Restaurant groups lack staff to carry dishes between kitchen and tables. They want a self-driving delivery robot with four open trays. Staff load it, pick a table on a touch screen, and guests take their dishes from either side. A display facing ahead shows the menu and offers.

The robots are leased. One technician looks after many sites, so repairs happen in the dining room with the robot on its wheels. It works among chairs, children and freshly mopped tiles. Soup will be spilt on it, and people will lean on its handle. It must use the charging docks already installed.

This is a middle-priced product, 2,000 a year. The maker assembles commercial equipment by hand, has its own sheet-metal shop and no welding bay.

| Need | Target or limit |
|---|---|
| Payload | 10 kg a tray, 40 kg in all; 200 N on any tray without damage |
| Tray | at least 350 x 380 mm usable, 160 mm clear above |
| Tray heights | between 300 and 1100 mm |
| Speed | 1.2 m/s |
| Ramp, fully loaded | 5 degrees |
| Floor strips | 10 mm |
| Running time | 10 h; recharge within 5 h |
| Dock | 48 V battery, 4 A; two level contacts 70 x 10 mm, 33 mm apart, centred 127 mm above the floor, infrared beacon between |
| Width; height | 550 mm; 1450 mm |
| Turning round | within a 750 mm aisle |
| Empty mass | 60 kg, for two people to lift |
| Handle | 150 N level or 300 N downward without damage |
| Spills | drain to the floor, clear of electrics |
| Emergency stop | ISO 13850 |
| Battery change | 10 minutes, robot standing |

---

## What the floor and the guests ask

I estimate the empty robot at 46 to 53 kg and calculate with 53, so 93 kg loaded. A 5 degree ramp then takes 93 x 9.81 x sin 5° = 80 N, plus about 18 N of rolling drag: 98 N. Wet tile may give a friction of only 0.3, so the driven tyres need 327 N on them. Grip is the hard part, more than torque.

The other cases are 200 N on one tray, and 150 N level or 300 N down at a handle about 1.26 m high.

## Layout

| Choice | Taken | Rejected, and why |
|---|---|---|
| Drive | two driven wheels on the midline, four casters | One steered drive wheel in front: the robot pivots about its rear axle and sweeps a circle of about 1 m, against 750 mm |
| Tray support | an upright in front and one behind | One upright: 200 N x 212 mm = 42 N m on a 150 x 3.04 mm bracket gives 183 MPa, about the yield of 5052 aluminium |
| Laser scanner | in a 33 mm slot between chassis and body | On the head: at 1.3 m it looks over chairs and tables |
| Tyre load | grows with the payload | Constant spring force: see below |

The chassis is 540 x 490 mm. Trays of 420 x 446 mm stand at 358, 571, 784 and 997 mm, open on both sides. The body stands on four 14 mm posts across the slot. Posts and cable conduit hide about 26 of the scanner's 360 degrees.

## Keeping grip, empty and loaded

A constant spring force set for the empty robot puts about 225 N on the two tyres. At 0.3 that pulls 68 N, short of the ramp's 98. Set for the loaded robot, about 408 N, it leaves some 110 N on four casters when empty, and the robot rocks.

So all six wheels are sprung. Each hub motor sits on a bar that trails from a pivot 80 mm ahead of the axle. A damper 46 mm behind the pivot carries the empty robot: its 20 N/mm spring, 7 mm compressed, gives 140 x 46/80 = 80 N at the wheel, and the weight of motor and bar adds about 31. A polyurethane pad of 24 N/mm above the axle just touches the bar when empty, and takes up the payload. The wheel moves 13 mm up and 10 down. The front casters have the softer springs, to yield to a floor strip.

## Drive wheels

| Per wheel | Needed | Given |
|---|---|---|
| Torque on the ramp | 98 N x 0.0825 m / 2 = 4.0 N m | 6 N m rated, 15 peak |
| Speed | 1.2 m/s on a 165 mm tyre = 139 rpm | direct drive, no reducer |
| Axle bending | 204 N x 36 mm on 17 mm with flats, bored 9: 19 MPa | steel; a bump of three times the load gives under 60 |
| Bearings | 204 N | two 6003, rated in kilonewtons |

The axle's flats lie in a slot of the wheel bar, closed by a 9.53 mm steel cap with four M6 screws. The motor drops out from below through the base plate.

## Frame without welding

Base and top plate are joined by two suspension brackets, four caster brackets and posts. Above the slot, a 6.35 mm floor plate carries four 20 x 40 mm aluminium rails in bolted gussets. With 150 N at the handle and the front rails taking it all, each bends to 150 x 815 / 2 / 1378 mm³ = 44 MPa at its lowest free bolt hole.

A 4.76 mm steel bracket on the front rails carries the head and runs on as the handle's core. With 300 N down on the handle, its two bolted legs reach 210 MPa at most; S355 yields at 355.

Each tray hides an aluminium ladder, 6.35 mm thick, with two bars 44 mm wide and two rungs 24 mm wide. With 200 N in the middle, the bars see 31 MPa and sag 1.6 mm. A side edge sets their widths: there one bar takes 2.3 times the load, 2.3 x 200 N x 91 mm / 296 mm³ = 141 MPa, and a rung sees 200 N x 133 mm / 161 mm³ = 165 MPa. The alloy yields at about 276; bars of 22 mm would reach that, and rungs of 16 mm would come near it with 200 N x 133 mm / 108 mm³ = 246.

## Pieces and processes at 2,000 a year

| Pieces | Material | Process | What it asks of the shape |
|---|---|---|---|
| Shells, liners, decks, trays, head | ABS, about 3 mm | injection moulding | draft, coved corners, slots for shrinkage |
| Light diffusers | PC | injection moulding | draft |
| Base plate, caster, suspension and head brackets | steel | laser and bend | stock gauges; clinch nuts or tapped holes |
| Top, floor and screen plates, tray ladders | aluminium | laser, some bent | tapped holes or clinch nuts |
| Upper tray brackets, sensor plates | aluminium | stamping; 12,000 and 8,000 a year pay for dies | one flat blank |
| Rails | aluminium 6063 | extrusion, sawn and drilled | constant section |
| Wheel bars | aluminium 6061 | milling | slot and pocket open to the cutter |
| Posts, studs, sleeves | steel or aluminium | turning | round, drilled on axis |
| Dark bands | smoked acrylic, 1 mm | laser, bent hot | single curvature |

Bought: hub motors, dampers, casters, battery, servo driver, computers, scanner, cameras, screens and switches.

## Spills, power and cables

A gutter under the deck lid's edge leads soup through four spigots and tubes to the floor, inside the tyres' tracks. Collars 4 mm high surround the posts, the scanner and the conduit where they pass through the lid.

The battery holds 48 x 15.6 = 749 Wh, or 75 W for ten hours. Computers, sensors and screens draw about 40 W; driving gets the rest.

The stop button has two contacts. The controller reads both and brakes; at 0.8 m/s² that takes 1.5 s and 0.9 m from full speed. After 1.8 and 2.3 s each contact cuts one of two switches in series on the motor supply. Releasing the button restarts nothing.

Motor leads leave through the hollow axles in slack loops. One trunk climbs a conduit beside a slot post and runs under the body's floor. Motor and encoder leads keep to separate sockets.

## Assembly and service

Suspension and caster units are built aside and bolted to the base plate; the hub motors then go in from below. Next come battery bay, top plate, deck, upper frame, floor liner, shells, upright liners, neck, head and trays. The battery and the chassis covers go on last.

The rear skirt and cover slide onto pegs, and four side screws hold both. Behind them lie battery, isolator and main fuse. The upper trays are held by thumb screws from below. Only 50 mm lies under the lowest, too little for a hand, so it drops into keyholes, slides 10 mm and clicks, meeting its contacts on the way.

## Check against the brief

| Target | Verdict |
|---|---|
| 10 kg a tray, 200 N | 10 kg met; 200 N met in the ladder, at a side edge too: 141 MPa in a bar and 165 in a rung, of 276; the ABS edge between the rungs to be tested; not shown in the brackets: near a corner one screw or stud takes 2.1 times the load, on the lowest tray 2.1 x 200 N x 28 mm / 74 mm³ = 159 MPa even if half the 2.66 mm shelf shares it, of about 190, so a thicker or wider shelf is to be worked out |
| Tray 350 x 380, 160 clear | met: 400 x 426 between lips; over 350 x 380 at least 170 clear, the least under the neck above the top tray |
| Heights 300 to 1100 | met: 358 to 997 |
| 1.2 m/s | met: 139 rpm, and the motor's 200 W at 6 N m make 318 |
| 5 degree ramp | torque met, 4.0 of 6 N m; grip to be tested, needs 0.24 |
| 10 mm strip | missed on wet tile: estimated friction needed 0.42, and from rest 0.54 for the tyres on a square edge, more than wet tile gives; larger casters and a run-up must bring it under 0.3, both to be worked out; dry, to be tested |
| 10 h, 5 h recharge | to be tested; 15.6 Ah / 4 A = 3.9 h before the charge tapers |
| Dock | contact sizes and height met; docking to be tested, since the contacts stand 5 mm proud of the cover but 2 mm behind the skirt; the reach of the installed docks' contacts is to be measured, and the robot's lengthened if it falls short |
| Width 550, height 1450 | met: 490 and 1305 |
| 750 mm aisle | met: turns in about 660 |
| 60 kg | to be weighed; estimate 46 to 53 |
| Handle loads | strength to be tested: rails 44 MPa, head bracket 210 at most; 150 N level missed: the robot tips if its wheels hold |
| Spills | to be tested |
| ISO 13850 | to be tested, also with a controller that fails to brake: the robot then drives on for 1.2 m/s x 1.8 s = 2.2 m before the first contact cuts; a stop monitor apart from the controller must cut the supply as soon as the wheels fail to slow |
| 10 minute battery change | to be tested |
| Repairs on its wheels | missed for hub motors and casters, which come out from below: they need a way out at the side, or a lifting stand if the buyer allows one, which is still to be asked; the way to computer and boards under the deck is to be worked out |
| Middle price | not costed; about 20 moulds are the main risk |

Weak spots, of which I accept only the last:

- Short and tall, the empty robot tips at an estimated 44 N of forward push on the handle if its wheels hold. Even at 60 kg, 150 N at 1.26 m takes 0.32 m from centre of mass to the wheels on any side, and the tyres stand only 0.19 m out; so a longer and wider stance, low ballast and a lower handle must be worked out together, within the 550 mm width and the 750 mm aisle.
- On wet tile the tyres hold only 0.9 m/s² of braking, so the controller caps it at 0.8 (braking lightens the tyres, whose pivots lie 57 mm up and 80 ahead: 0.3 x 222 N / (1 + 0.3 x 57/80) = 55 N, or 0.9 m/s² at 60 kg). Loaded, it must also start gently on a ramp, or the front casters lift. Lower caps for ramps, starts included, are to be worked out, and with them how much later the stop contacts must cut there.
- There is no holding brake. With motor power cut on a 5 degree ramp, resistors slow it to a creep of about 0.4 m/s. Each hub motor needs a spring-applied brake of over 100 kg x 9.81 x sin 5° x 0.0825 m / 2 = 3.5 N m, ballast included, closing at a creep and released by hand to roll a dead robot aside; holding it open costs running time.
- There is no bumper switch and no safety-rated sensor for stairs; sites with open steps need a barrier. A bumper switch round the skirt's front and sides, and safety-rated sensors that see a step from beyond the braking distance, must stop the drive; at the back a bumper would hold the contacts off the dock, so the robot must reverse at a creep.
- A sill of 20 mm stops it.

The model that follows doesn't have the larger casters, the new stance, ballast and handle, the holding brakes, the stop monitor, the stronger tray shelf, the new way out for motors and casters, the way to computer and boards, the bumper or the step sensors yet. These, the run-up for floor strips and the controller's caps for ramps hold up its release, and all but the run-up and the caps must be settled before moulds are ordered.

design.py (build123d, millimetres) builds the pieces and their assembly, and ends with product, the parts list, where each made piece names the folder of its shop programs. Its other words: bodies: what moves as one, the first standing still; joins: how the copies of a body hold; joints: a tree, each at 0 in the pose drawn; flexible: thin and springy; stops: copies that meet at the end of a range; loops: pins that close a linkage; rolls: how it runs on the floor; springs: their two ends; cables: drawn only; order: each copy with the way it comes from, and how far; show: about six seconds of the product at work; along: threaded on before the wire is fixed; bends: pressed aside as the other moves; carries: the load of its use; yearly: how many are made in a year; spec: the ratings, loads, sizes and flows of such a product; drives: what moves each axis; tools: tool points with their payload. Part 1 of 4:

FILE: design.py
"""Four-tray restaurant delivery robot. x points forward, y left and z up, from the floor between the drive wheels."""

from functools import cache
from math import asin, atan2, cos, degrees, pi, radians, sin, tan

from build123d import *


# Stock and moulding
WALL = 3
COVE = WALL / 2  # in the inside corners between a moulding's walls
DRAFT, LEAST_DRAFT = 1, 0.6
SHUT_OFF = 4  # the lean of edges along which steel shuts on steel
GAP = 0.3
THIN, SHEET, PLATE, THICK = 1.9, 3.04, 4.76, 6.35
BEND_R = {THIN: 2, SHEET: 3.2, PLATE: 6}
BOARD_T, BOARD_R = 1.6, 2
CLEAR = {2.9: 3.4, 3: 3.4, 3.5: 4, 4: 4.5, 5: 5.5, 6: 6.6, 8: 9}
PILOT = {2.9: 2.3, 3.5: 2.8}
CLINCH_HOLE = {3: 4.2, 4: 5.4, 6: 8.7}
LUG_W = 16
PEG_D, PEG_L = 5.5, 3.15  # the shoulder of a DIN 923 M4 screw
FINGER, FINGER_L, FINGER_PITCH = (4, 1.4), 10, 1.8
SLIP = 4  # what a slot gives a long moulding for its shrinkage and warmth

# Plans are (half length, half width, corner radius, radius of the end); their sides bow in from the seam at x = 0
SIDE_R, SIDE_LEAD = 3000, 1.5
CHASSIS = (270, 245, 86, 1600)
BODY = (265, 230, 78, 1600)

# Chassis shells, as rows of (height, inset from the plan)
SKIRT = [(30, 0), (79, 0.5), (85, 5.5), (86.6, 9.4), (93, 9.6)]  # it ends in a lip behind the cover's edge
SKIRT_ROOM = [(32, 3), (78, 3.5), (83, 8), (84.6, 11.4), (92, 11.6)]
COVER = [(85.3, 6), (193, 9), (202, 18)]
COVER_ROOM = [(87.3, 9), (192, 12.5), (200, 20.5)]
NOSE_SINK = 2
NOSE_EDGE = [(178, 206), (208, 196), (246, 120), (290, 117)]
WINDOW, PANE_LAP, PANE_T = (76, 22), 3, 1
CAMERA_FACE, NOSE_NICHE = (90, 36, 8), (98, 48, 263, 160)  # the niche's mouth, with its x and z
DECK = [(202.3, 19), (211, 21), (225, 33)]
DECK_ROOM = [(201, 21.8), (209.5, 23.7), (221.5, 34.4)]
LID_INSET, LID_T, DECK_SCREWS = 41, 2.5, [(8, 188), (208, 118)]
GUTTER_W, GUTTER_Z, GUTTER_T, DECK_LEDGE, COLLAR_T, COLLAR_H = 6, 218, 2, 66, 1.8, 4
DECK_STANDOFF_D, DECK_STANDOFF_L = 7.1, 25
DRAIN, DRAIN_D, DRAIN_BORE, SPIGOT_D, SPIGOT_BORE, SPIGOT_L = (224.1, 76), 10, 8, 7.7, 5, 10
BAND_INSET, BAND_T = 8.4, 1
BAND_TOP, BAND_LOW, BAND_DEEP = 180, 162, 147
BAND_KNEES = (-216, -184, -25, -8)
BAND_END, BAND_SLANT, BAND_R = 146, 10, 2
SIDE_SCREW_X, SKIRT_SCREW_Z, COVER_SCREW_Z, SIDE_BORE, SEAT_T = 24, 65, 171, 8.5, 1.6
TONGUE_T, TONGUE_H, TONGUE_TIP, TONGUE_RELIEF, COVER_LAP_Z, COVER_FINGER_Z = 2.5, 20, 34, 115, 108, 130
SKIRT_LUG = (248, 76)
COVER_LUG = (237, 130)
CONTACT_L, CONTACT_W, CONTACT_PITCH, CONTACT_Z = 70, 10, 33, 127
DOCK_EYE_D = 12

# Body: each white shell is an upright with half of both sills
REAR, FRONT = -1, 1
SILL = [(258, 9), (271, 0)]
SHELL_WALL = {REAR: 3.4, FRONT: WALL}  # the rear shell is filled from its edge
SILL_ROOM = {end: [(257, 13.3), (272, wall)] for end, wall in SHELL_WALL.items()}
SILL_TOP = 294
SILL_FINGERS = {1: 286, -1: 276}  # the front one lies over the rear one, then under it
UPRIGHT_TOP, UPRIGHT_R = 1141, 44
NECK_Z = 1066
SEAM = {REAR: (246, 218, 85, 1600), FRONT: (226, 218, 60, 1600)}
LINING = {REAR: (219, 209, 58, None), FRONT: (205, 209, 52, None)}
UPRIGHT_HALF = {REAR: 85, FRONT: 120}
FLARE = {  # (way round the plan from its middle, height)
    REAR: [(89, 470), (97, 385), (126, 340), (170, 311), (225, 298), (320, SILL_TOP)],
    FRONT: [(122, 460), (129, 376), (150, 334), (186, 309), (230, 298), (300, SILL_TOP)],
}
BEVEL = {REAR: (8, 12, 15, 7), FRONT: (10, 15, 15, 7)}  # rise of the white edge at the top, foot, corner and sill
LINER_BEVEL = {REAR: (-9, -4, -3, 3), FRONT: (-5, -6, -4, 3)}
WHITE_BLEND, DARK_BLEND = 3, 2
LINER_HALF, LINER_MITRE = {REAR: 131, FRONT: 141.5}, 25
FLOOR_Z = 297
FLOOR_SCREW, FLOOR_GATE_PAD = (105, 55), (9, 1)
SILL_LUG, ACCESS_D = (192, 145), 9.5
SILL_PLAY = {REAR: 0, FRONT: 2.5}  # the front shell hangs from its top screws, and its lugs slide up and down on pegs

# Neck and handle: side lines as (x at the seam, distance of the slope from the origin, height of the top, two radii)
SLOPE, LEAN = 53, 3
NECK_OUT = (260, 879, 1268, 110, 40)
NECK_SEAM = (221, 851, 1245, 80, 35)
NECK_IN = (205, 838, 1235, 65, 28)
NECK_HALF, NECK_BEVEL = 127, 7
NECK_SHOULDER = (130, 118)  # inside, where the handle's chamfer runs out into the neck's side
HANDLE = (31, 62, 84, 130, 35)  # end x, half width there, x where the full width starts, half width, radius
PAD = (59, 45, 97, 90, 25)
PAD_SINK, PAD_T = 8, 2
NECK_SCREWS = [(78, 35), (108, 66)]
NECK_LAP, NECK_LAP_T, NECK_FORKS, NECK_LUG_X, NECK_LUG_DEPTH = 5, 2.3, (35, 100), 215, 12
NECK_GATE_X, NECK_DIMPLE = 100, 4.5  # both gates lie sunk, the shell's under the pad and the liner's inside the handle
LINER_TONGUES = [(0, 72), (98, 34), (-98, 34)]  # y and width

# Head, in a plane that lies on the slope
HEAD_OUT, HEAD_UP = 915, 834
HEAD_W, HEAD_H, HEAD_T = 296, 188, 24
HEAD_CUT, HEAD_CUT_R, HEAD_R = 34, 35, 22
STALK_HALF, STALK_TOP, STALK_KNEE, STALK_FOOT, STALK_FOOT_HALF, STALK_DEEP = 93, 52, -56, -84, 78, 53
STALK_BLEND = 3
GLASS, GLASS_T = (268, 150, 18), 1.5
MIC_V = 82
PANEL = (235, 141, 5)  # 10.1 inch
BEZEL_SCREW, BEZEL_BOSS = (100, 83), 10

# Trays
TRAY_L, TRAY_W, TRAY_R, TRAY_X = 420, 446, 86, -7
TRAY_LEVELS = [358 + 213 * k for k in range(4)]
UNDERCOVER_T = 2
TRAY_T = WALL + THICK + UNDERCOVER_T
TRAY_WALL = 2.5
END_LIP, SIDE_LIP = (128, 58, 23), (115, 58, 14)  # half length at the foot and at the top, height
LIP_T, LIP_R, LIP_COVE = 10, 1.5, 3
LIGHT_HALF, LIGHT_KNEE, LIGHT_END, LIGHT_TOP = 103, 62, -5, 3
TRAY_RIBS = (-150, -90, -30, 30, 90, 150)
TRAY_SCREWS = [(150, 186), (30, 186), (150, 25)]
SENSOR_UP, SENSOR_WINDOW = 55, (68, 24)
BAFFLE = (28, 3, 7.5)  # 10 mm foam between the emitters and the receiver, as squeezed by the pane
TRAY_SOCKET_D, TRAY_PLUG_L, TRAY_LEAD_X = 8, 28, -159  # M8 round connector to IEC 61076-2-104

# Front face
POSTER, POSTER_Z, POSTER_X = (196, 346), 755, 260.5  # 15.6 inch, upright
POSTER_LAP, POSTER_GLASS_T, SPRUE_DIMPLE = 7, 2, 5.8
HOOD = (100, 58, 263, 976)  # the foot of the upper camera's hood, with its x and z
WELL_D, WELL_T = 9.5, 1.8
STOP_Z, STOP_D, POWER_BUTTON_Z, POWER_BUTTON_D = 1030, 22, 390, 16
SPEAKER_Z, SPEAKER_Y = 500, 24

# Drive wheels: each hub motor trails on a sprung and damped bar, whose pivot lies ahead, so that pulling adds to its grip
TYRE_D, TYRE_W, TRACK, RIM_D = 165, 45, 380, 134
AXLE_D, AXLE_FLATS, AXLE_L, AXLE_SLOT, AXLE_SQUEEZE = 17, 14, 69, 17.2, 0.2
AXLE_Z = TYRE_D / 2
TOP_SPEED = 1200
BAR_Y, BAR_W, BAR_TAIL, BAR_KNEE, BAR_TOP, BAR_R, BAR_THROAT = 140, 28, -48, 56, 105, 3, 20
BAR_LOW = AXLE_Z - AXLE_FLATS / 2 + AXLE_SQUEEZE
AXLE_SHOULDER = TRACK / 2 - BAR_Y - BAR_W / 2  # it seats on the bar and sets the track
CLIP_GROOVE, CLIP_D, CLIP_T, CLIP_PLAY = 12, 23, 1.3, 0.1  # DIN 6799
PIVOT, PIVOT_D, PIVOT_R, PIVOT_BORE, PIVOT_SINK = Vector(80, 0, 57), 12, 12, 6.1, (10.5, 5)
SLEEVE_L, PLAY = 30.4, 0.03
BUSH_D, BUSH_L, BUSH_FLANGE, BUSH_PRESS, BUSH_BORE = 14, 12, (20, 1), 0.04, 12.08  # the bore closes to 12.04 in its seat
FIXED_L, FIXED_H, FIXED_FLOOR, FIXED_CHEEK, FIXED_BOLT, FIXED_THREAD = 30, 30, 4, 10, 10, 14
FORK_RAW, FORK_GAP, FORK_DEPTH = SLEEVE_L - 1, SLEEVE_L + 0.05, 24  # as extruded, and as milled
CAP, CAP_T, CAP_BOLT, BAR_THREAD = (44, 27), 9.53, (14, 7), 16
DAMPER_L, EYE_D, EYE_L, EYE_BORE, PIN_PRESS, SPRING_START, SPRING_L = 75, 8, 15.6, 8.04, 0.03, 21, 41
LOW_EYE, EYE_POCKET = Vector(34, 0, 94), (26, 16, 20)
HIGH_EYE = LOW_EYE + Vector(0, 0, DAMPER_L)
BUFFER_D, BUFFER_H, BUFFER_X = 15, 20, -38
BUMP_D, BUMP_H, BUMP_STROKE, BUMP_AT, BUMP_POST_DEPTH = 20, 30, 14, (0, 143), 13  # the pad meets the bar of the empty robot, and takes the payload's share
HANGER_Y, HANGER_L, HANGER_FEET, HANGER_HEADS = 107, 188, (-80, -28, 28, 80), (-80, 0, 80)
FOOT_L, FOOT_HOLE = 24, 14  # of a bent steel foot, from the face of its web
STUD_D, STUD_L = 20, BAR_Y - EYE_POCKET[1] / 2 - HANGER_Y - SHEET
STUD_DEPTH = {8: 17.5, 5: 14.5}

# Casters, spring-loaded; the front ones are the softer, to yield to an edge in the floor
CASTER, CASTER_D, CASTER_W, TRAIL = (188, 158), 75, 24, 25
CASTER_H, CASTER_PLATE, CASTER_HOLES, CASTER_PLATE_T = 100, 60, 44, 2.5
CASTER_ROOM, CASTER_OVER, CASTER_WEB_FROM, CASTER_FEET = 67, 33, -54, (-38, 20)
CASTER_FOOT_L, CASTER_FOOT_HOLE = 22, 12  # the bracket's feet end short of the fixed bar and of the pack's way out
LINK_PIVOT, LINK_PIN, LINK_T, LINK_PLAY = Vector(20, 0, 52), 6, 2, 0.2
CASTER_SPRING, CASTER_SPRING_D, CASTER_SPRING_L = Vector(24, 0, 72), 16, 22
LINK_RANGE = {"front": [-8, 10], "rear": [-1.3, 5]}

# Chassis frame
BASE_Z, BASE_LONG, BASE_WIDE = 37, (514, 182), (242, 458)
BASE_TOP = BASE_Z + SHEET
BASE_BREAK = 0.3  # the chamfer on the underside's cut edges, where hands lift the robot
WHEEL_WINDOW, AXLE_WINDOW = (172, 50), (56, 88)
TAB_W = 18
TOP_Z, TOP_PLATE = 186, (490, 434, 70)
TOP_FACE = TOP_Z + PLATE
POST_D, POST_IN, POST_DEPTH = 16, 43, 18
STANDOFF_D, STANDOFF_L, SHORT_STANDOFF_L = 4.2, 12, 6
POST_L = TOP_Z - CASTER_H - SHEET
BUMP_POST_L = TOP_Z - BAR_TOP - BUMP_H
SLOT_POST, SLOT_POST_D = (150, 135), 14
CHEEK_LUG = (CASTER[0] + CASTER_OVER - 8, CASTER[1] - 50)
LIDAR_X, LIDAR_D, LIDAR_Z, LIDAR_H, LIDAR_HOLES = 180, 76, 213, 43, 40
LIDAR_HAT, LIDAR_FOOT_Y, LIDAR_FEET = 86, 56, (-30, -2)
TRUNK, TRUNK_D, TRUNK_HOLE = (122, 135), 25, 25.2
BATTERY, BATTERY_SOCKET_Z, ISOLATOR_Y, STRAP, STRAP_Z = (250, 126, 72), 60, -45, (70, 16, 14), 42
BAY_L, BAY_FEET, BAY_PLAY = 220, (50, 75), 0.3
BATTERY_PAD, BATTERY_PAD_Y, PAD_SQUEEZE = (40, 10, 3), 30, 0.8
BAY_TOP = BASE_TOP + BATTERY[2] + BATTERY_PAD[2] - PAD_SQUEEZE + THIN
STOP_PLATE, STOP_HOLE = (22, 90, 30), (14, 30)
COMPUTER, COMPUTER_X, COMPUTER_HOLE = (100, 116, 32), 40, (40, 52)
DRIVER, DRIVER_X, DRIVER_HOLE = (72, 118, 32), 196, (26, 53)
CASE_FLANGE, SOCKET = 4, (12, 8, 6)
COMPUTER_SOCKETS = {  # place on the case, and the way that it faces
    **{name: ((COMPUTER[0] / 2, y, 18), (1, 0, 0)) for name, y in (("upper camera", -36), ("head", -20), ("lidar", 0), ("nose camera", 20))},
    "motion": ((-COMPUTER[0] / 2, -9, 10), (-1, 0, 0)),
    "power": ((-15, -24, COMPUTER[2]), (0, 0, 1)),
}
DRIVER_SOCKETS = {
    **{name: ((-21, y, DRIVER[2]), (0, 0, 1)) for name, y in (("plus", 32), ("minus", 42), ("CAN", 8))},
    **{f"{name} {use}": ((x, side * 47, z), (0, side, 0)) for name, side in (("left", 1), ("right", -1)) for use, x, z in (("motor", 8, 23), ("encoder", -10, 14))},
}
CAMERA, CAMERA_HOLES, LENSES, NOSE_TILT, UPPER_TILT = (80, 20, 16), 45, (-26, -8, 8, 26), 25, 50
GASKET_T, GASKET_SQUEEZE = 3, 1
NOSE_BEND_X, NOSE_CAMERA_DOWN, NOSE_BRACKET_HOLE, NOSE_FLANGE = 212, 40, (198, LIDAR_FOOT_Y), 18
CONTACT_CHAMFER, CONTACT_DEPTH = 1.5, 9
TERMINAL_T, TERMINAL_REACH, TERMINAL_H = 0.8, 7.5, 11
SADDLE_W, SADDLE_H, LOW_SADDLE_H = 19, 24, 19
MOTOR_SADDLE, FLOOR_SADDLES, RISER_SADDLES = (122, 75), [(150, 0), (-105, 12)], [(0, 445), (0, 755)]
CARRIER_X, CARRIER, CARRIER_SCREW_Y, CONTACT_SCREW_Y, CONTACT_H = 248, (108, 56, 4), 46, 22, 20

# Upper frame
FLOOR_PLATE_Z, FLOOR_PLATE_INSET, FLOOR_WINDOW = 262.5, 11, (170, 230, 40)
FLOOR_FACE = FLOOR_PLATE_Z + THICK
SLOT_POST_L = FLOOR_PLATE_Z - TOP_FACE
RAIL_T, RAIL_W, RAIL_Y, RAIL_WALL, RAIL_WEB = 20, 40, 58, 2, 8
RAIL_L = {REAR: 805, FRONT: NECK_Z - FLOOR_FACE}
RAIL_BACK = {end: LINING[end][0] + WALL + RAIL_T for end in (REAR, FRONT)}
GUSSET_L, GUSSET_HEEL, GUSSET_TOE, GUSSET_BOLTS, GUSSET_BORE, GUSSET_FEET = 110, 20, 23, (16, 106), 6.1, (-95, -10)
SENSOR_LEVELS = [z + SENSOR_UP for z in TRAY_LEVELS]
SHELL_SCREWS = {REAR: [(29, z) for z in SENSOR_LEVELS], FRONT: [(100, z) for z in (556, 960, 1040)]}
SENSOR_PLATE = (150, 36)
SCREEN_PLATE_W, SCREEN_PLATE_Z, SCREEN_PLATE_BOLTS = 220, (432, 1056), (445, 560, 950)
POSTER_HOLE, SPEAKER_EAR, ANTENNA_AT = (25, 50), 41, (100, 900)
CAMERA_BEND_Z, CAMERA_UP, CAMERA_TAB_W = 952, 44, 60
CORE_Z, CORE_END, CORE_W, CORE_BOLTS = 1246, 66, 150, (1008, 1045)
HEAD_BOLTS, HEAD_WIRES, HEAD_WIRES_D = [(side * y, v) for side in (1, -1) for y, v in ((55, 30), (40, -45))], (0, -35), 30
HEAD_BOARD, HEAD_BOARD_V, HEAD_BOARD_HOLE, HEAD_BOARD_UP = (92, 52), 15, (40, 20), 9
STIFFENER_L, STIFFENER_W, STIFFENER_TIE, STIFFENER_TIE_X = 396, 44, (24, 390), 110
LEDGE_W, LEDGE_L, LEDGE_H, LEDGE_SCREW, LEDGE_BOLT, LEDGE_SPACER_D = 150, 44, 32, 30, 20, 7.1
LEDGE_X = LINING[FRONT][0] - TRAY_X
LOW_LEDGE_W, LOW_LEDGE_T, KEYHOLE_D, KEYHOLE_NECK, TRAY_SLIDE = 126, 2.66, 10, 6.5, 10
DETENT_X, DETENT_D, DETENT_BALL, DETENT_RISE = 19, 2.5, 3, 0.65
TRAY_CONTACTS, TRAY_CONTACT_RISE, TRAY_PAD_W, TRAY_PAD_X = (14, 6), 1, 24, TRAY_X - LEDGE_X + LEDGE_SCREW
TRAY_BOLT_LEVELS = [z - WALL - THICK - LEDGE_BOLT for z in TRAY_LEVELS]

# Circuit boards: size, screw holes and sockets from each board's middle
POWER_BOARD, POWER_HOLE, POWER_X, MAIN_FUSE = (150, 170), (70, 80), -125, (-48, -34)
POWER_SOCKETS = {"battery": (-65, -50), "dock": (-67, 25), "signals": (-71, 55), "drive": (65, -50), "stop": (68, -20), "button": (68, -5), "body": (68, 8), "computer": (68, 24), "motion": (68, 40)}
MOTION_BOARD, MOTION_HOLE, MOTION_X = (60, 100), (25, 45), -76
MOTION_SOCKETS = {"power": (23, -28), "computer": (26, -9), "drive": (26, 9), "trays": (26, 27), "signals": (-26, -24), "dock": (-26, 0), "battery": (-26, 20)}
SENSOR_BOARD, SENSOR_HOLE = (46, 56), 18
SENSOR_SOCKETS = {"in": (12, -24), "out": (6, 24), "lights": (0, -24)}
SENSOR_EYE, SENSOR_EMITTERS = (0, 5), [(-10, -5), (0, -5), (10, -5)]  # the outer two shine sideways
LIGHT_BOARD, LIGHT_BOARD_Y, LIGHT_SOCKET = (180, 10), 208, 85


# ---------------------------------------------------------------- shared forms

UP, DOWN = (Align.CENTER, Align.CENTER, Align.MIN), (Align.CENTER, Align.CENTER, Align.MAX)


def both(points):
    return [(x, side * y) for x, y in points for side in (1, -1)]


def corners(x, y):
    return both([(x, y), (-x, y)])


def behind(spot):
    return both([(-spot[0], spot[1])])


def facing(end, x):
    """A plane across the robot at end * x, whose normal points to that end and whose y is up."""
    return Plane((end * x, 0, 0), x_dir=(0, end, 0), z_dir=(end, 0, 0))


def on_slope(out, up):
    a = radians(SLOPE)
    return out * sin(a) - up * cos(a), out * cos(a) + up * sin(a)


def slope_plane(out, up):
    (x, z), (nx, nz) = on_slope(out, up), on_slope(1, 0)
    return Plane((x, 0, z), x_dir=(0, 1, 0), z_dir=(nx, 0, nz))


HEAD = slope_plane(HEAD_OUT, HEAD_UP)


@cache
def plan(size, inset=0, end=FRONT, start=0):
    """Half of a plan, from x = start to one end."""
    length, width, corner, crown = size
    lead = radians(SIDE_LEAD)
    with BuildSketch() as half:
        with Locations((start, 0)):
            Rectangle(length - inset - start + (5 if crown else 0), 3 * width, align=(Align.MIN, Align.CENTER))
        for centre in both([(-SIDE_R * sin(lead), width - SIDE_R * cos(lead))]):
            with Locations(centre):
                Circle(SIDE_R - inset, mode=Mode.INTERSECT)
        if crown:
            with Locations(Location((length - crown, 0), 180)):
                Circle(crown - inset, mode=Mode.INTERSECT)
        fillet(half.vertices().sort_by(Axis.X)[-2:], corner - inset)
    return half.face().rotate(Axis.Z, 90 - 90 * end)


def stack(outline, rows, plane=Plane.XY):
    """A ruled loft through outline(inset) at each (height, inset)."""
    with BuildPart() as solid:
        loft([plane.offset(z) * outline(inset) for z, inset in rows], ruled=True)
    return solid.part


def tub(size, rows, end, start=0, more=0):
    return stack(lambda inset: plan(size, inset + more, end, start), rows)


def rounded(length, width, radius):
    def outline(inset):
        with BuildSketch() as sketch:
            RectangleRounded(length - 2 * inset, width - 2 * inset, radius - inset)
        return sketch.face()

    return outline


def tapered(length, width, radius, depth, plane, draft=3):
    """A window, pad or rib that grows along the plane's normal."""
    return stack(rounded(length, width, radius), [(0, 0), (depth, -depth * tan(radians(draft)))], plane)


def peg(d, height, draft=DRAFT):
    """A boss or core pin, d across at z = 0, that grows toward z = height (up or down)."""
    with BuildPart() as pin:
        with Locations(Rotation(0 if height > 0 else 180, 0, 0)):
            Cone(d / 2, d / 2 + abs(height) * tan(radians(draft)), abs(height), align=UP)
    return pin.part


def dimple(d):
    """The pocket that is left where a sprue is drilled off, below z = 0."""
    with BuildPart() as pocket:
        Cone(0, d / 2, 0.3 * d, align=DOWN)
    return pocket.part


def lug(end, x, y, z, reach, bore=CLEAR[4]):
    """A foot for a screw or peg at (end * x, y), which grows outward into its shell's wall; it is slotted, or left whole to be drilled."""
    slope, slot = tan(radians(LEAST_DRAFT)), bore / 2
    with BuildPart() as foot:
        for along in (-5 if bore else -LUG_W / 2, reach):
            with BuildSketch(facing(end, x + along)):
                with Locations((end * y, z + WALL / 2)):
                    Rectangle(LUG_W + 2 * along * slope, WALL + 2 * (along - 1) * slope)
        loft(ruled=True)
        if bore:
            with BuildSketch(Plane((end * x, y, z), x_dir=(end, 0, 0))):
                Circle(slot)
                Polygon((-6, -slot - GAP), (0, -slot), (0, slot), (-6, slot + GAP), align=None)
            extrude(amount=2 * WALL, both=True, mode=Mode.SUBTRACT)
    return foot.part


def pilot(screw, depth):
    """The cored hole for a tapping screw, from z = 0 to z = depth."""
    return Pos(0, 0, depth) * peg(PILOT[screw] - abs(depth) * tan(radians(LEAST_DRAFT)), -depth, LEAST_DRAFT)


def folded(plane, line, t, width, radius=None):
    """Sheet of thickness t, bent along a middle line that lies in the plane; it is width wide, half to each side."""
    radius = radius or BEND_R[t]
    points = [Vector(p) for p in line]
    normals = [(b - a).normalized().rotate(Axis.Z, 90) for a, b in zip(points, points[1:])]
    mitres = [(m + n) / (1 + m.dot(n)) * t / 2 for m, n in zip(normals[:1] + normals, normals + normals[-1:])]
    with BuildPart() as sheet:
        with BuildSketch(plane) as section:
            Polygon(*[p - m for p, m in zip(points, mitres)], *[p + m for p, m in zip(points, mitres)][::-1], align=None)
            for p, m, before, after in zip(points[1:], mitres[1:], normals, normals[1:]):
                inward = m if before.cross(after).Z > 0 else -m
                for corner, r in ((p + inward, radius), (p - inward, radius + t)):
                    fillet(section.vertices().sort_by_distance(corner)[0], r)
        extrude(amount=width / 2, both=True)
    return sheet.part


def drill(plane, spots, d, depth=8):
    """Holes in the piece that is being built, depth to each side of the plane."""
    with Locations(*[plane * Pos(*spot) for spot in spots]):
        Cylinder(d / 2, 2 * depth, mode=Mode.SUBTRACT)


def cut_out(plane, spots, length, width, radius, depth=8):
    """Windows in the piece that is being built, depth to each side of the plane."""
    for spot in spots:
        extrude(plane * Pos(*spot) * rounded(length, width, radius)(0), depth, both=True, mode=Mode.SUBTRACT)


def slot(plane, spots, d, turn=90, depth=8):
    """Slotted holes in the piece that is being built; unless turned otherwise, they run along the plane's y."""
    with BuildSketch() as outline:
        SlotCenterToCenter(SLIP, d, rotation=turn)
    for spot in spots:
        extrude(plane * Pos(*spot) * outline.face(), depth, both=True, mode=Mode.SUBTRACT)


def fingers(size, end, inset, z):
    """A rib along each flank, whose inside lies at that inset; it reaches over the seam, behind the other half's wall."""
    y = size[1] - inset - 2 * GAP - FINGER[0] / 2
    within = tub(size, [(z + way * WALL, inset - 1) for way in (-1, 1)], end, -FINGER_L - 1)
    with BuildPart() as ribs:
        for side in (1, -1):
            for x, out, length in ((-FINGER_L, 0, 200), (0.5, FINGER[0] / 2, 40)):
                add(tapered(*FINGER, 0.3, length, Plane((end * x, side * (y + out), z), x_dir=(0, 1, 0), z_dir=(end, 0, 0)), LEAST_DRAFT))
        add(within, mode=Mode.INTERSECT)
    return ribs.solids()


def level(z):
    return Plane.XY.offset(z)


# ---------------------------------------------------------------- chassis shells


def side_plane(rows, z, side):
    """The plane that touches a chassis wall where its side screw sits; the normal points outward."""
    (z0, a), (z1, b) = rows[:2]
    radius, lead = SIDE_R - a - (b - a) * (z - z0) / (z1 - z0), radians(SIDE_LEAD)
    turn = asin((SIDE_SCREW_X + SIDE_R * sin(lead)) / radius)
    y = CHASSIS[1] - SIDE_R * cos(lead) + radius * cos(turn)
    return Plane((SIDE_SCREW_X, side * y, z), x_dir=(1, 0, 0), z_dir=(0, side, 0))


SKIRT_SEAT = {side: side_plane(SKIRT_ROOM, SKIRT_SCREW_Z, side).offset(-1.2) for side in (1, -1)}
COVER_SEAT = {side: side_plane(COVER_ROOM, COVER_SCREW_Z, side).offset(-1.2) for side in (1, -1)}
COVER_TONGUES = [*COVER_SEAT.values(), *(side_plane(COVER_ROOM, COVER_LAP_Z, side).offset(-0.8) for side in (1, -1))]


def wall(rows, room, end, fittings=(), more=0, coves=()):
    """Half a ring of chassis wall, swept round the plan, with the lugs and pads on its inside; it is coved under its shoulder, and at the rows named in coves."""
    path, hand = open_edge(CHASSIS)
    inward = ((path % 0) * hand).rotate(Axis.Z, 90)
    with BuildPart() as swept:
        with BuildSketch(Plane(path @ 0, x_dir=inward, z_dir=inward.rotate(Axis.Z, -90))) as section:
            Polygon(*[(inset + more, z) for z, inset in room + rows[::-1]], align=None)
            for z, inset in [room[1], *coves]:
                fillet(section.vertices().sort_by_distance((inset + more, z))[0], COVE)
        sweep(path=path)
        split(bisect_by=Plane.YZ.offset(GAP / 2))
    within = tub(CHASSIS, room, end, 0, more - 1.5)
    with BuildPart() as ring:
        add(swept.part.rotate(Axis.Z, 90 - 90 * end))
        for fitting in fittings:
            add(fitting & within)
    return ring.part


def side_pads(seats):
    """Flat pads behind the side screws."""
    return [tapered(10, 16, 1, 90, Plane((8, seat.origin.Y + side * 5.2, seat.origin.Z), x_dir=(0, 1, 0), z_dir=(1, 0, 0)), LEAST_DRAFT) for side, seat in seats.items()]


def side_pin(seat):
    """The counterbored hole of a side screw."""
    with BuildPart() as pin:
        with Locations(seat.offset(-1)):
            Cylinder(CLEAR[4] / 2, 10, align=UP)
        with Locations(seat.offset(SEAT_T)):
            add(peg(SIDE_BORE, 90))
    return pin.part


def tongue(seat):
    """It steps in from a rear half's edge and laps behind the front half, where the side screw catches it"""
    with BuildPart() as lap:
        for x, thickness, out in ((TONGUE_TIP, TONGUE_T - GAP, -1.2), (-0.5, 4, 1)):
            plane = Plane((x, seat.offset(out).origin.Y, seat.origin.Z), x_dir=(0, 1, 0), z_dir=(-1, 0, 0))
            add(tapered(thickness, TONGUE_H, 0.5, x + WALL + 1, plane, LEAST_DRAFT))
    return lap.part


def tongue_relief(room, seat):
    """What a slide keeps free behind the tongues' roots, from below."""
    (z0, low), (z1, high) = room[:2]
    top, bottom = seat.origin.Z + TONGUE_H / 2 + 1, z0 - 60
    plane = Plane((-WALL - 1 - TONGUE_RELIEF / 2, seat.origin.Y, top), x_dir=(1, 0, 0), z_dir=(0, 0, -1))
    lead = radians(SIDE_LEAD)
    radii = [SIDE_R + GAP - low - (high - low) * (z - z0) / (z1 - z0) for z in (bottom - 1, top + 1)]
    with BuildPart() as relief:
        add(tapered(TONGUE_RELIEF + 1, 40, 2, top - bottom, plane, LEAST_DRAFT))
        with Locations((SIDE_R * sin(lead), seat.z_dir.Y * (CHASSIS[1] - SIDE_R * cos(lead)), bottom - 1)):
            Cone(*radii, top - bottom + 2, align=UP, mode=Mode.INTERSECT)
    return relief.part


def skirt(end):
    lugs = [lug(end, x, y, BASE_Z - WALL, 30, CLEAR[4] if end == FRONT else PEG_D + GAP) for x, y in both([SKIRT_LUG])]
    return wall(SKIRT, SKIRT_ROOM, end, lugs + side_pads(SKIRT_SEAT) if end == FRONT else lugs, coves=[SKIRT[3]])


def make_rear_skirt():
    with BuildPart() as half:
        add(skirt(REAR))
        for seat in SKIRT_SEAT.values():
            add(tongue(seat))
            add(tongue_relief(SKIRT_ROOM, seat), mode=Mode.SUBTRACT)
            drill(seat, [(0, 0)], CLEAR[4])
    return half.part


def make_front_skirt():
    with BuildPart() as half:
        add(skirt(FRONT))
        add([side_pin(seat) for seat in SKIRT_SEAT.values()], mode=Mode.SUBTRACT)
    return half.part


def behind_band(end, inset, start=-2):
    return tub(CHASSIS, [(BAND_DEEP - 5, inset), (BAND_TOP + 5, inset)], end, start)


def band_pocket(end, side):
    """The part of the band's recess that is sunk into one flank, from the side."""
    a, b, c, d = BAND_KNEES
    if end == REAR:
        outline, deeper = [(a - 2, BAND_LOW + 1), (b, BAND_DEEP), (c, BAND_DEEP), (d + 1, BAND_LOW + 1)], 0.2
    else:
        outline, deeper = [(-0.5, BAND_LOW), (BAND_END, BAND_LOW), (BAND_END - BAND_SLANT, BAND_TOP), (-0.5, BAND_TOP)], 0
    with BuildPart() as pocket:
        with BuildSketch(Plane.XZ) as recess:
            Polygon(*outline, align=None)
            offset(amount=GAP, kind=Kind.INTERSECTION)
            if end == FRONT:
                fillet(recess.vertices().sort_by(Axis.X)[-2:], BAND_R + GAP)
        extrude(amount=CHASSIS[1] + 60, dir=(0, side, 0))
        add(behind_band(end, BAND_INSET + BAND_T + deeper), mode=Mode.SUBTRACT)
    return pocket.part


def band_half(end, radius=0):
    a, b, c, d = BAND_KNEES
    far = -CHASSIS[0] - 10
    with BuildPart() as strip:
        with BuildSketch(Plane.XZ) as outline:
            Polygon((far, BAND_LOW), (a, BAND_LOW), (b, BAND_DEEP), (c, BAND_DEEP), (d, BAND_LOW), (BAND_END, BAND_LOW), (BAND_END - BAND_SLANT, BAND_TOP), (far, BAND_TOP), align=None)
            if radius:
                fillet(outline.vertices().sort_by(Axis.X)[-2:], radius)
        extrude(amount=CHASSIS[1], both=True)
        add(behind_band(end, BAND_INSET, GAP / 2), mode=Mode.INTERSECT)
        add(behind_band(end, BAND_INSET + BAND_T), mode=Mode.SUBTRACT)
    return strip.part


def make_rear_band():
    return band_half(REAR)


def make_left_band(radius=BAND_R):
    with BuildPart() as strip:
        add(band_half(FRONT, radius).solids().sort_by(Axis.Y)[-1])
        drill(COVER_SEAT[1], [(0, 0)], SIDE_BORE)
    return strip.part


def make_right_band(radius=BAND_R):
    return mirror(make_left_band(radius), Plane.XZ)


def nose_zone(shift):
    with BuildPart() as zone:
        with BuildSketch(Plane.XZ) as outline:
            with Locations((shift, shift)):
                Polygon(*NOSE_EDGE, (NOSE_EDGE[-1][0], NOSE_EDGE[0][1] + (NOSE_EDGE[-1][0] - NOSE_EDGE[0][0]) * tan(radians(SHUT_OFF))), align=None)
            fillet(outline.vertices().sort_by(Axis.X)[1:3], 25)
        extrude(amount=CHASSIS[1], both=True)
    return zone.part


def rear_cover():
    (z0, low), (z1, high) = COVER[:2]
    below, above = [(z, low + (high - low) * (z - z0) / (z1 - z0)) for z in (BAND_LOW - 1, BAND_TOP + 1)]
    groove = [below, (BAND_LOW - GAP, BAND_INSET + BAND_T), (BAND_TOP + GAP, BAND_INSET + BAND_T), above]
    lugs = [lug(REAR, x, y, TOP_Z - WALL, 30, PEG_D + GAP) for x, y in both([COVER_LUG])]
    dock = Plane(facing(REAR, CARRIER_X) * Pos(0, CONTACT_Z))
    with BuildPart() as half:
        add(wall([COVER[0], *groove, *COVER[1:]], COVER_ROOM, REAR, lugs))
        with Locations(*[dock * Pos(side * CARRIER_SCREW_Y, 0) for side in (1, -1)]):
            add(peg(7, 12.5))
            add(pilot(3.5, 11), mode=Mode.SUBTRACT)
        with BuildSketch(dock.offset(10)):
            with GridLocations(0, CONTACT_PITCH, 1, 2):
                SlotOverall(CONTACT_L + GAP, CONTACT_W + GAP)
            Circle((DOCK_EYE_D + GAP) / 2)
        extrude(amount=10, taper=-2, mode=Mode.SUBTRACT)
    return half.part


def make_rear_cover():
    with BuildPart() as half:
        add(rear_cover())
        add([band_pocket(REAR, side) for side in (1, -1)], mode=Mode.SUBTRACT)
        add([tongue(seat) for seat in COVER_TONGUES])
        for seat in COVER_SEAT.values():
            add(tongue_relief(COVER_ROOM, seat), mode=Mode.SUBTRACT)
            drill(seat, [(0, 0)], CLEAR[4])
    return half.part


def front_cover():
    lugs = [lug(FRONT, x, y, CASTER_H - WALL, 55) for x, y in both([CHEEK_LUG])]
    return wall(COVER, COVER_ROOM, FRONT, lugs + side_pads(COVER_SEAT))


def cover_fingers():
    (z0, low), (z1, high) = COVER_ROOM[:2]
    return fingers(CHASSIS, FRONT, low + (high - low) * (COVER_FINGER_Z - z0) / (z1 - z0), COVER_FINGER_Z)


def make_front_cover():
    with BuildPart() as half:
        add([front_cover(), *cover_fingers()])
        add(nose_zone(0), mode=Mode.SUBTRACT)
        for side, seat in COVER_SEAT.items():
            add([band_pocket(FRONT, side), side_pin(seat)], mode=Mode.SUBTRACT)
    return half.part


def ahead(x, z, y=0):
    return Plane(facing(FRONT, x) * Pos(y, z))


def tilted_seat(x, z, way, along, angle):
    """The front face of a camera tab that leaves its bend at (x, z), upward (1) or downward (-1), and leans forward."""
    tilt = radians(angle)
    run, normal = Vector(sin(tilt), 0, way * cos(tilt)), Vector(cos(tilt), 0, -way * sin(tilt))
    middle = Vector(x, 0, z) + run * along
    tip = middle + run * (CAMERA[1] / 2 - 2)
    return Plane(middle + normal * THIN / 2, x_dir=(0, 1, 0), z_dir=normal), (tip.X, tip.Z)


# The nose camera looks up at table tops; the upper one sees the floor from 0.2 m ahead of the skirt
NOSE_CAMERA, NOSE_TIP = tilted_seat(NOSE_BEND_X, TOP_Z - THIN / 2, -1, NOSE_CAMERA_DOWN, NOSE_TILT)
UPPER_CAMERA, UPPER_TIP = tilted_seat(RAIL_BACK[FRONT] + THIN / 2, CAMERA_BEND_Z, 1, CAMERA_UP, UPPER_TILT)
CAMERA_SCREWS = [(side * CAMERA_HOLES / 2, 0) for side in (1, -1)]
PANE_OUT = CAMERA[2] + GASKET_T - GASKET_SQUEEZE


def camera_pod(camera, foot, inset=0, back=0):
    """A hood or niche, from a face that lies parallel to the camera's to its upright foot in the wall."""
    length, width, x, z = foot
    face = camera.offset(PANE_OUT + PANE_T + (0 if inset else WALL))
    with BuildPart() as pod:
        loft([face * rounded(*CAMERA_FACE)(inset), ahead(x - back, z) * rounded(length, width, CAMERA_FACE[2])(inset)], ruled=True)
    return pod.part


def camera_window(camera):
    middle = camera.offset(PANE_OUT + PANE_T).origin
    return tapered(WINDOW[0], WINDOW[1] * camera.z_dir.X, 5, 30, ahead(middle.X - 12, middle.Z), DRAFT)


def pane(window, radius):
    with BuildPart() as sheet:
        extrude(rounded(*window, radius)(-PANE_LAP), PANE_T)
    return sheet.part


def make_camera_pane():
    return pane(WINDOW, 4)


def make_camera_gasket():
    """It parts the projector's light from the imagers, up to the pane"""
    with BuildPart() as gasket:
        extrude(rounded(*CAMERA[:2], 8)(0), GASKET_T)
        drill(Plane.XY, [(x, 0) for x in LENSES], 12)
    return gasket.part


def make_sensor_pane():
    return pane(SENSOR_WINDOW, 2)


def make_nose_panel():
    lugs = [lug(FRONT, x, y, TOP_Z - WALL, 30) for x, y in both([COVER_LUG])]
    with BuildPart() as niche:
        add(camera_pod(NOSE_CAMERA, NOSE_NICHE))
        fillet(niche.faces().filter_by(NOSE_CAMERA)[0].edges(), COVE)
    with BuildPart() as nose:
        add(wall(COVER, COVER_ROOM, FRONT, [*lugs, camera_pod(NOSE_CAMERA, NOSE_NICHE, -WALL)], more=NOSE_SINK))
        root = max((wire for face in nose.faces() for wire in face.inner_wires()), key=lambda wire: wire.length)
        fillet(root.edges(), COVE)
        add(nose_zone(GAP), mode=Mode.INTERSECT)
        add([niche.part, camera_window(NOSE_CAMERA)], mode=Mode.SUBTRACT)
    return nose.part


def gutter_dam(grow=0):
    """It closes both halves' gutters at their seam, over the tyres"""
    return tapered(2 * (GUTTER_T + grow), 2 * CHASSIS[1], 0.5, 2 * WALL, Plane(level(DECK[-1][0] - LID_T) * Rot(180, 0, 0)))


def deck(end):
    """Half of the rim round the lid. A gutter under the lid's edge leads spills to two spigots, whose tubes end well inside the wheels' tracks"""
    top, seat, kerb = DECK[-1][0], TOP_Z + DECK_STANDOFF_L, LID_INSET + GUTTER_W
    ledge = top - LID_T

    def field(z0, z1, inset, lean, start=-1):
        return tub(CHASSIS, [(z0, inset + lean), (z1, inset - lean)], end, start)

    with BuildPart() as half:
        add(tub(CHASSIS, DECK, end, GAP / 2))
        add(tub(CHASSIS, DECK_ROOM, end, -1), mode=Mode.SUBTRACT)
        add(field(GUTTER_Z - GUTTER_T, ledge, LID_INSET - 2, 0.15, GAP / 2))
        add(field(GUTTER_Z - 3, ledge - LID_T, kerb + 2, -0.15), mode=Mode.SUBTRACT)
        add(field(GUTTER_Z, top + 1, LID_INSET, 0.15) - field(GUTTER_Z - 1, ledge, kerb, -0.15, -2) - gutter_dam(), mode=Mode.SUBTRACT)
        with Locations(*[(end * x, y, GUTTER_Z - GUTTER_T - SPIGOT_L) for x, y in both([DRAIN])]):
            add(peg(SPIGOT_D, SPIGOT_L + 1, LEAST_DRAFT))
            add(peg(SPIGOT_BORE, SPIGOT_L + GUTTER_T + 0.5, LEAST_DRAFT), mode=Mode.SUBTRACT)
        with Locations(*[(end * x, y, seat) for x, y in both(DECK_SCREWS)]):
            add(peg(8.5, ledge - 1 - seat))
            add(peg(CLEAR[4], top - seat), mode=Mode.SUBTRACT)
    return half.part


def deck_opening(end):
    top = DECK[-1][0]
    with BuildPart() as opening:
        add(tub(CHASSIS, [(GUTTER_Z, DECK_LEDGE + GAP), (top, DECK_LEDGE)], end, -1))
        if end == FRONT:
            with Locations((LIDAR_X, 0, GUTTER_Z)):
                add(peg(LIDAR_D + 2, top - GUTTER_Z))
    return opening.part


def deck_rim(end):
    with BuildPart() as half:
        add(deck(end))
        add(deck_opening(end), mode=Mode.SUBTRACT)
    return half.part


def make_rear_deck():
    return deck_rim(REAR)


def make_front_deck():
    return deck_rim(FRONT)


def make_deck_lid():
    top, edge = DECK[-1][0], LID_INSET + 0.5
    passed = [*((spot, SLOT_POST_D) for spot in corners(*SLOT_POST)), ((LIDAR_X, 0), LIDAR_D), (TRUNK, TRUNK_D)]
    with BuildPart() as lid:
        add([tub(CHASSIS, [(top - 2 * LID_T, edge), (top, edge + 0.1)], end) for end in (REAR, FRONT)])
        # drip edge, and collars round the posts, the lidar and the conduit
        add([tub(CHASSIS, [(top - 3 * LID_T, edge + 1.6), (top - LID_T, edge + 1.8)], end) for end in (REAR, FRONT)], mode=Mode.SUBTRACT)
        add(gutter_dam(1), mode=Mode.SUBTRACT)
        for spot, d in passed:
            with Locations((*spot, top + COLLAR_H)):
                add(peg(d + 2 * (GAP + COLLAR_T), -COLLAR_H - 1))
                add(peg(d + 2 * GAP, -COLLAR_H - LID_T - 1), mode=Mode.SUBTRACT)
        drill(level(top), DECK_SPOTS, CLEAR[4])
    return lid.part


# ---------------------------------------------------------------- body shells and liners


def open_edge(size):
    """The line of a half plan, from its right side round the end to its left."""
    line = Wire(plan(size, 0, FRONT, -12).edges().sort_by(Axis.X)[1:])
    return line, 1 if line.position_at(1).Y > 0 else -1

@cache
def rim(end):
    """Stations along a shell's edge, stretch by stretch: the white crease, the seam, the dark crease, and the way out of the shell."""
    line, hand = open_edge(BODY)
    seam, lining = open_edge(SEAM[end])[0], open_edge(LINING[end])[0]
    half, flare = UPRIGHT_HALF[end], FLARE[end]
    with BuildLine() as unrolled:
        FilletPolyline((0, UPRIGHT_TOP), (half, UPRIGHT_TOP), flare[0], radius=UPRIGHT_R)
        Spline(*flare, tangents=[Vector(flare[0]) - Vector(half, UPRIGHT_TOP), (1, 0)])
        Line(flare[-1], (line.length / 2, SILL_TOP))

    def rise(rises, stretch, t):
        top, foot, corner, sill = rises
        eased = sin(pi * t) ** 2
        return (top, top, top + (foot - top) * t, corner * eased + (foot if t < 0.5 else sill) * (1 - eased), sill)[stretch]

    stretches = []
    for k, edge in enumerate(unrolled.edges().sort_by(lambda e: e.center().X - e.center().Y)):
        stations, forward = [], (edge @ 1).X > (edge @ 0).X
        for t in (i / 16 for i in range(17)):
            at = t if forward else 1 - t
            spot, way = edge @ at, (edge % at) * (1 if forward else -1)
            u = min(max(0.5 + hand * spot.X / line.length, 0), 1)
            foot, along = line @ u, (line % u) * hand
            inward, out = Vector(-along.Y, along.X), along * -way.Y + Vector(0, 0, way.X)
            crease = foot + Vector(0, 0, spot.Y)
            white, dark = rise(BEVEL[end], k, t), rise(LINER_BEVEL[end], k, t)
            stations.append((crease, crease + inward * seam.distance_to(foot) + out * white, crease + inward * lining.distance_to(foot) + out * (white + dark), out))
        stretches.append(stations)
    return stretches


def under_rim(solid, end, band, drop=0):
    """What is left of a solid under the white (0) or the dark (1) bevel, lowered by drop."""

    def rail(stations, share, side):
        points = [s[band] + (s[band + 1] - s[band]) * share - s[3] * drop for s in stations]
        return [Vector(end * p.X, side * p.Y, p.Z) for p in points]

    def spline(points):
        return Edge.make_spline(points, parameters=[float(k) for k in range(len(points))])

    top, *rest = rim(end)
    shares = (-0.35, 1.35)
    rails = [[rail(top, share, -1)[:0:-1] + rail(top, share, 1) for share in shares]]
    rails += [[rail(stations, share, side) for share in shares] for stations in rest for side in (1, -1)]
    bevel = Shell([Face.make_surface_from_curves(spline(a), spline(b)) for a, b in rails])
    parts = solid.solid().split(bevel, Keep.ALL)
    return min(parts, key=lambda part: part.bounding_box(optimal=False).min.Z)


def prism(size, inset, end, start, z0=SILL[0][0] - 5, z1=UPRIGHT_TOP + 40):
    with BuildPart() as solid:
        extrude(Plane.XY.offset(z0) * plan(size, inset, end, start), z1 - z0, dir=(0, 0, 1))
    return solid.part


def blended(solid, end, size, radius, apart=0):
    """Rounds the crease where a bevel meets the wall that stands on that plan, or so far apart from it."""
    line = open_edge(size)[0]
    high = [edge for edge in solid.edges() if min((edge @ 0).Z, (edge @ 1).Z) > SILL_TOP - WALL]
    return solid.fillet(radius, [edge for edge in high if abs(line.distance_to((end * (edge @ 0.5).X, (edge @ 0.5).Y)) - apart) < 0.05])


def shell_bodies(end):
    """A white shell's outer body and the room inside it."""
    high = UPRIGHT_TOP + 30
    outer = tub(BODY, [*SILL, (high, 0)], end, GAP / 2) - prism(SEAM[end], 0, end, -2)
    room = tub(BODY, [*SILL_ROOM[end], (high, SHELL_WALL[end])], end, -1) - prism(SEAM[end], 1, end, -2)
    return blended(under_rim(outer, end, 0), end, BODY, WHITE_BLEND), blended(under_rim(room, end, 0, WALL + 0.3), end, BODY, COVE, SHELL_WALL[end])


def shell_bosses(end):
    return [facing(end, RAIL_BACK[end] + THIN) * Pos(side * y, z) for y, z in SHELL_SCREWS[end] for side in (1, -1)]


def upright_shell(end, boss_d, pads=()):
    outer, room = shell_bodies(end)
    with BuildPart() as inside:
        add(room)
        for pad in pads:
            add(pad, mode=Mode.SUBTRACT)
        with Locations(*shell_bosses(end)):
            add(peg(boss_d, 40, LEAST_DRAFT), mode=Mode.SUBTRACT)
    with BuildPart() as shell:
        add(outer)
        add(inside.part, mode=Mode.SUBTRACT)
        for x, y in both([SILL_LUG]):
            add(lug(end, x, y, FLOOR_FACE + SILL_PLAY[end], 70, CLEAR[4] if end == REAR else 0) & tub(BODY, [*SILL, (SILL_TOP, 0)], end, 0, WALL / 2))
        for way, z in SILL_FINGERS.items():
            add(fingers(BODY, end, SHELL_WALL[-end], z + way * end * FINGER_PITCH / 2))
    return shell.part


def make_rear_shell():
    with BuildPart() as shell:
        add(upright_shell(REAR, 7))
        with Locations(*shell_bosses(REAR)):
            add(pilot(3.5, 17.5), mode=Mode.SUBTRACT)
    return shell.part


def neck_plan(inset, start=NECK_SEAM[0]):
    """The front upright's white section at the neck's seam."""
    taper = NECK_BEVEL / (NECK_OUT[0] - NECK_SEAM[0])
    left = [(x, NECK_HALF - inset - taper * (x - NECK_SEAM[0])) for x in (BODY[0] + 5, start)]
    with BuildSketch() as section:
        Polygon(*left, *[(x, -y) for x, y in left[::-1]], align=None)
        with Locations(Location((BODY[0] - BODY[3], 0), 180)):
            Circle(BODY[3] - inset, mode=Mode.INTERSECT)
    return section.face()


def neck_tongue():
    """It steps in from the front shell's top edge and laps behind the neck shell"""
    edge, outside, inside = NECK_Z - GAP, WALL + GAP, WALL + GAP + NECK_LAP_T

    def outline(inset):
        return neck_plan(inset, NECK_SEAM[0] + WALL)

    with BuildPart() as lap:
        add(stack(outline, [(edge - 7, WALL / 2), (edge, WALL / 2)]))
        add(stack(outline, [(edge, outside), (NECK_Z + NECK_LAP - 1.5, outside + 0.5), (NECK_Z + NECK_LAP, inside - 1)]))
        add(stack(neck_plan, [(edge - 8, 1), (edge - 2, inside), (NECK_Z + NECK_LAP + 1, inside)]), mode=Mode.SUBTRACT)
    return lap.part


def front_shell():
    poster_pad = tapered(POSTER[0] + 22, POSTER[1] + 22, 8, 12, ahead(POSTER_X - WALL, POSTER_Z), 20)
    wells = shell_bosses(FRONT)
    with BuildPart() as shell:
        add(upright_shell(FRONT, WELL_D + 2 * WELL_T, [poster_pad]))
        split(bisect_by=level(NECK_Z - GAP), keep=Keep.BOTTOM)
        add(neck_tongue())
        # It is screwed on from outside; the top screws alone set its height, at the neck's seam, and the others lie in slots
        with Locations(*[well * Pos(0, 0, WALL) for well in wells]):
            add(peg(WELL_D, 40, LEAST_DRAFT), mode=Mode.SUBTRACT)
        for well in wells[:-2]:
            slot(Plane(well), [(0, 0)], CLEAR[3])
        for well in wells[-2:]:
            drill(Plane(well), [(0, 0)], CLEAR[3])
        # camera hood, screen recess, buttons and speaker slots
        add(camera_pod(UPPER_CAMERA, HOOD))
        add([camera_pod(UPPER_CAMERA, HOOD, WALL, 2), camera_window(UPPER_CAMERA)], mode=Mode.SUBTRACT)
        add(tapered(POSTER[0] + 2 * POSTER_LAP, POSTER[1] + 2 * POSTER_LAP, 6, 8, ahead(POSTER_X, POSTER_Z), 25), mode=Mode.SUBTRACT)
        add(tapered(*POSTER, 3, 12, ahead(POSTER_X - 5, POSTER_Z)), mode=Mode.SUBTRACT)
        with Locations(ahead(POSTER_X, POSTER_Z - (POSTER[1] + POSTER_LAP) / 2)):
            add(dimple(SPRUE_DIMPLE), mode=Mode.SUBTRACT)
        add([tapered(30, 2.5, 1, 8, ahead(POSTER_X, SPEAKER_Z + 8 * k, y)) for k in range(-3, 4) for y in (SPEAKER_Y, -SPEAKER_Y)], mode=Mode.SUBTRACT)
        for z, d in ((STOP_Z, STOP_D), (POWER_BUTTON_Z, POWER_BUTTON_D)):
            with Locations(ahead(POSTER_X, z)):
                add(peg(d + GAP, 8), mode=Mode.SUBTRACT)
    return shell.part


def make_front_shell():
    with BuildPart() as shell:
        add(front_shell())
        drill(level(FLOOR_FACE), both([SILL_LUG]), PEG_D + GAP)
    return shell.part


@cache
def lining_bodies(end):
    """The dark lining's outer body along one shell's edge, and the room inside it."""
    outer = prism(SEAM[end], GAP, end, 0) - prism(LINING[end], 0, end, -2, 250, 1200)
    room = prism(SEAM[end], -1, end, -1, 250) - prism(LINING[end], -WALL, end, -2, 245, 1200)
    return blended(under_rim(outer, end, 1), end, LINING[end], DARK_BLEND), under_rim(room, end, 1, WALL)


def liner(end):
    outer, room = lining_bodies(end)
    with BuildPart() as panel:
        add(outer)
        add(blended(room, end, LINING[end], COVE, WALL), mode=Mode.SUBTRACT)
        add(liner_zone(end, 0), mode=Mode.INTERSECT)
        # One pair of holes sets its height, at the end where its shell is set
        face, datum = facing(end, LINING[end][0]), TRAY_BOLT_LEVELS[-1 if end == FRONT else 0]
        for z in TRAY_BOLT_LEVELS:
            (drill if z == datum else slot)(face, [(RAIL_Y, z), (-RAIL_Y, z)], LEDGE_SPACER_D + 0.4)
    return panel.part


def liner_zone(end, grow):
    """The part of the lining that belongs to an upright, and not to the floor."""
    x, mitre = LINING[end][0] - 1, 60 * tan(radians(LINER_MITRE))
    with BuildPart() as zone:
        for z in (FLOOR_Z - WALL - grow, UPRIGHT_TOP + 40):
            y = LINER_HALF[end] + grow + (z - FLOOR_Z) * tan(radians(SHUT_OFF))
            with BuildSketch(Plane((0, 0, z), x_dir=(end, 0, 0))):
                Polygon((x, -y), (x + 60, -y - mitre), (x + 60, y + mitre), (x, y), align=None)
        loft(ruled=True)
    return zone.part


def make_rear_liner():
    back = facing(FRONT, -LINING[REAR][0] - WALL - 1)
    with BuildPart() as panel:
        add(liner(REAR))
        # sensor windows and the trays' sockets
        add([tapered(*SENSOR_WINDOW, 4, 5, Plane(back * Pos(0, z))) for z in SENSOR_LEVELS], mode=Mode.SUBTRACT)
        drill(back, [(0, z) for z in TRAY_BOLT_LEVELS], TRAY_SOCKET_D + GAP)
    return panel.part


def make_front_liner():
    edge, back = NECK_Z - GAP, LINING[FRONT][0] + WALL

    def tongues(x, grow):
        with BuildPart() as laps:
            for y, width in LINER_TONGUES:
                with BuildSketch(ahead(x, edge - NECK_LAP_T - grow, y)):
                    Trapezoid(width + 4 * grow, NECK_LAP_T + GAP + NECK_LAP + grow, 50, align=(Align.CENTER, Align.MIN))
                extrude(amount=NECK_LAP_T + grow, taper=3)
        return laps.solids()

    with BuildPart() as panel:
        add([liner(FRONT), *tongues(back - 1, 0.5)])
        split(bisect_by=level(edge), keep=Keep.BOTTOM)
        add(tongues(back + GAP, 0))  # on their roots, they lap behind the neck liner between and beside the rails
    return panel.part


def floor_half(end):
    """Half of the pan, coved along its floor and under its rim."""

    def hollow(more):
        return tub(LINING[end], [(FLOOR_Z - 5, -0.1), (FLOOR_Z + 95, -1.6)], end, -2, more)

    outer, room = lining_bodies(end)
    skin, top = hollow(-WALL).shell(), TRAY_LEVELS[0] + LIP_T
    with BuildPart() as well:
        add(hollow(0))
        split(bisect_by=level(FLOOR_Z))
        fillet(well.edges().group_by(Axis.Z)[0].filter_by(lambda edge: end * edge.center().X > 0), COVE)
    with BuildPart() as under:
        add(room - hollow(-WALL))
        split(bisect_by=level(top), keep=Keep.BOTTOM)
        fillet([edge for edge in under.edges() if FLOOR_Z < min((edge @ 0).Z, (edge @ 1).Z) < top - WALL and skin.distance_to(edge @ 0.5) < 0.05], COVE)
    with BuildPart() as half:
        add([outer, prism(LINING[end], -1, end, 0, FLOOR_Z - WALL, FLOOR_Z + COVE)])
        split(bisect_by=level(FLOOR_Z - WALL))
        add([well.part, under.part], mode=Mode.SUBTRACT)
        add(liner_zone(end, GAP), mode=Mode.SUBTRACT)
    return half.part


def make_floor_liner():
    with BuildPart() as pan:
        add([floor_half(REAR), floor_half(FRONT)])
        with Locations(*[(x, y, FLOOR_FACE) for x, y in corners(*FLOOR_SCREW)]):
            add(peg(14, FLOOR_Z - 1 - FLOOR_FACE))
            with Locations((0, 0, WALL)):
                add(peg(9, 40), mode=Mode.SUBTRACT)
            Cylinder(CLEAR[4] / 2, 10, mode=Mode.SUBTRACT)
        drill(level(FLOOR_Z), corners(*SILL_LUG), ACCESS_D, 4)  # for the screws of the shells' lugs
        with Locations(Pos(0, 0, FLOOR_Z - WALL - FLOOR_GATE_PAD[1]) * Rot(180, 0, 0)):  # the gate lies sunk in a pad on the underside
            add(peg(FLOOR_GATE_PAD[0], -WALL, 30))
            add(dimple(SPRUE_DIMPLE), mode=Mode.SUBTRACT)
    return pan.part


# ---------------------------------------------------------------- neck, handle and head


def neck_section(line, y, inset=0, ahead=0):
    """All that lies behind and under one of the neck's side lines, at y."""
    x, out, top, low_r, high_r = line
    x, out, top = x - inset + ahead, out - inset, top - inset
    a, lean, low = radians(SLOPE), tan(radians(LEAN)), NECK_Z - 10 - inset
    rise = (out - x * sin(a) - NECK_Z * cos(a)) / (cos(a) - lean * sin(a))
    with BuildSketch() as side:
        Polygon((-inset, low), (x + (NECK_Z - low) * lean, low), (x - rise * lean, NECK_Z + rise), ((out - top * cos(a)) / sin(a), top), (-inset, top), align=None)
        fillet(side.vertices().sort_by(Axis.Y)[2], low_r - inset)
        fillet(side.vertices().group_by(Axis.Y)[-1].sort_by(Axis.X)[-1], high_r - inset)
    return Plane.XZ.offset(-y) * side.face()


def between(a, b, share):
    return tuple(u + (v - u) * share for u, v in zip(a, b))


def neck_crown(inset):
    """The neck's outer face, crowned at the seam like the upright below."""
    half = NECK_HALF + 10
    ahead = BODY[0] - NECK_OUT[0]
    with BuildPart() as crown:
        loft([neck_section(NECK_OUT, y, inset, ahead - y * y / (2 * BODY[3])) for y in (-half, 0, half)])
    return crown.part


def neck_sides(inset):
    rows = [(between(NECK_SEAM, NECK_OUT, share), NECK_HALF - inset - NECK_BEVEL * share) for share in (-0.3, 1.3)]
    with BuildPart() as sides:
        loft([neck_section(line, -y) for line, y in rows] + [neck_section(line, y) for line, y in rows[::-1]], ruled=True)
    return sides.part


def neck_prism(line, inset):
    with BuildPart() as solid:
        extrude(neck_section(line, 0, inset), NECK_HALF + 20, both=True)
    return solid.part
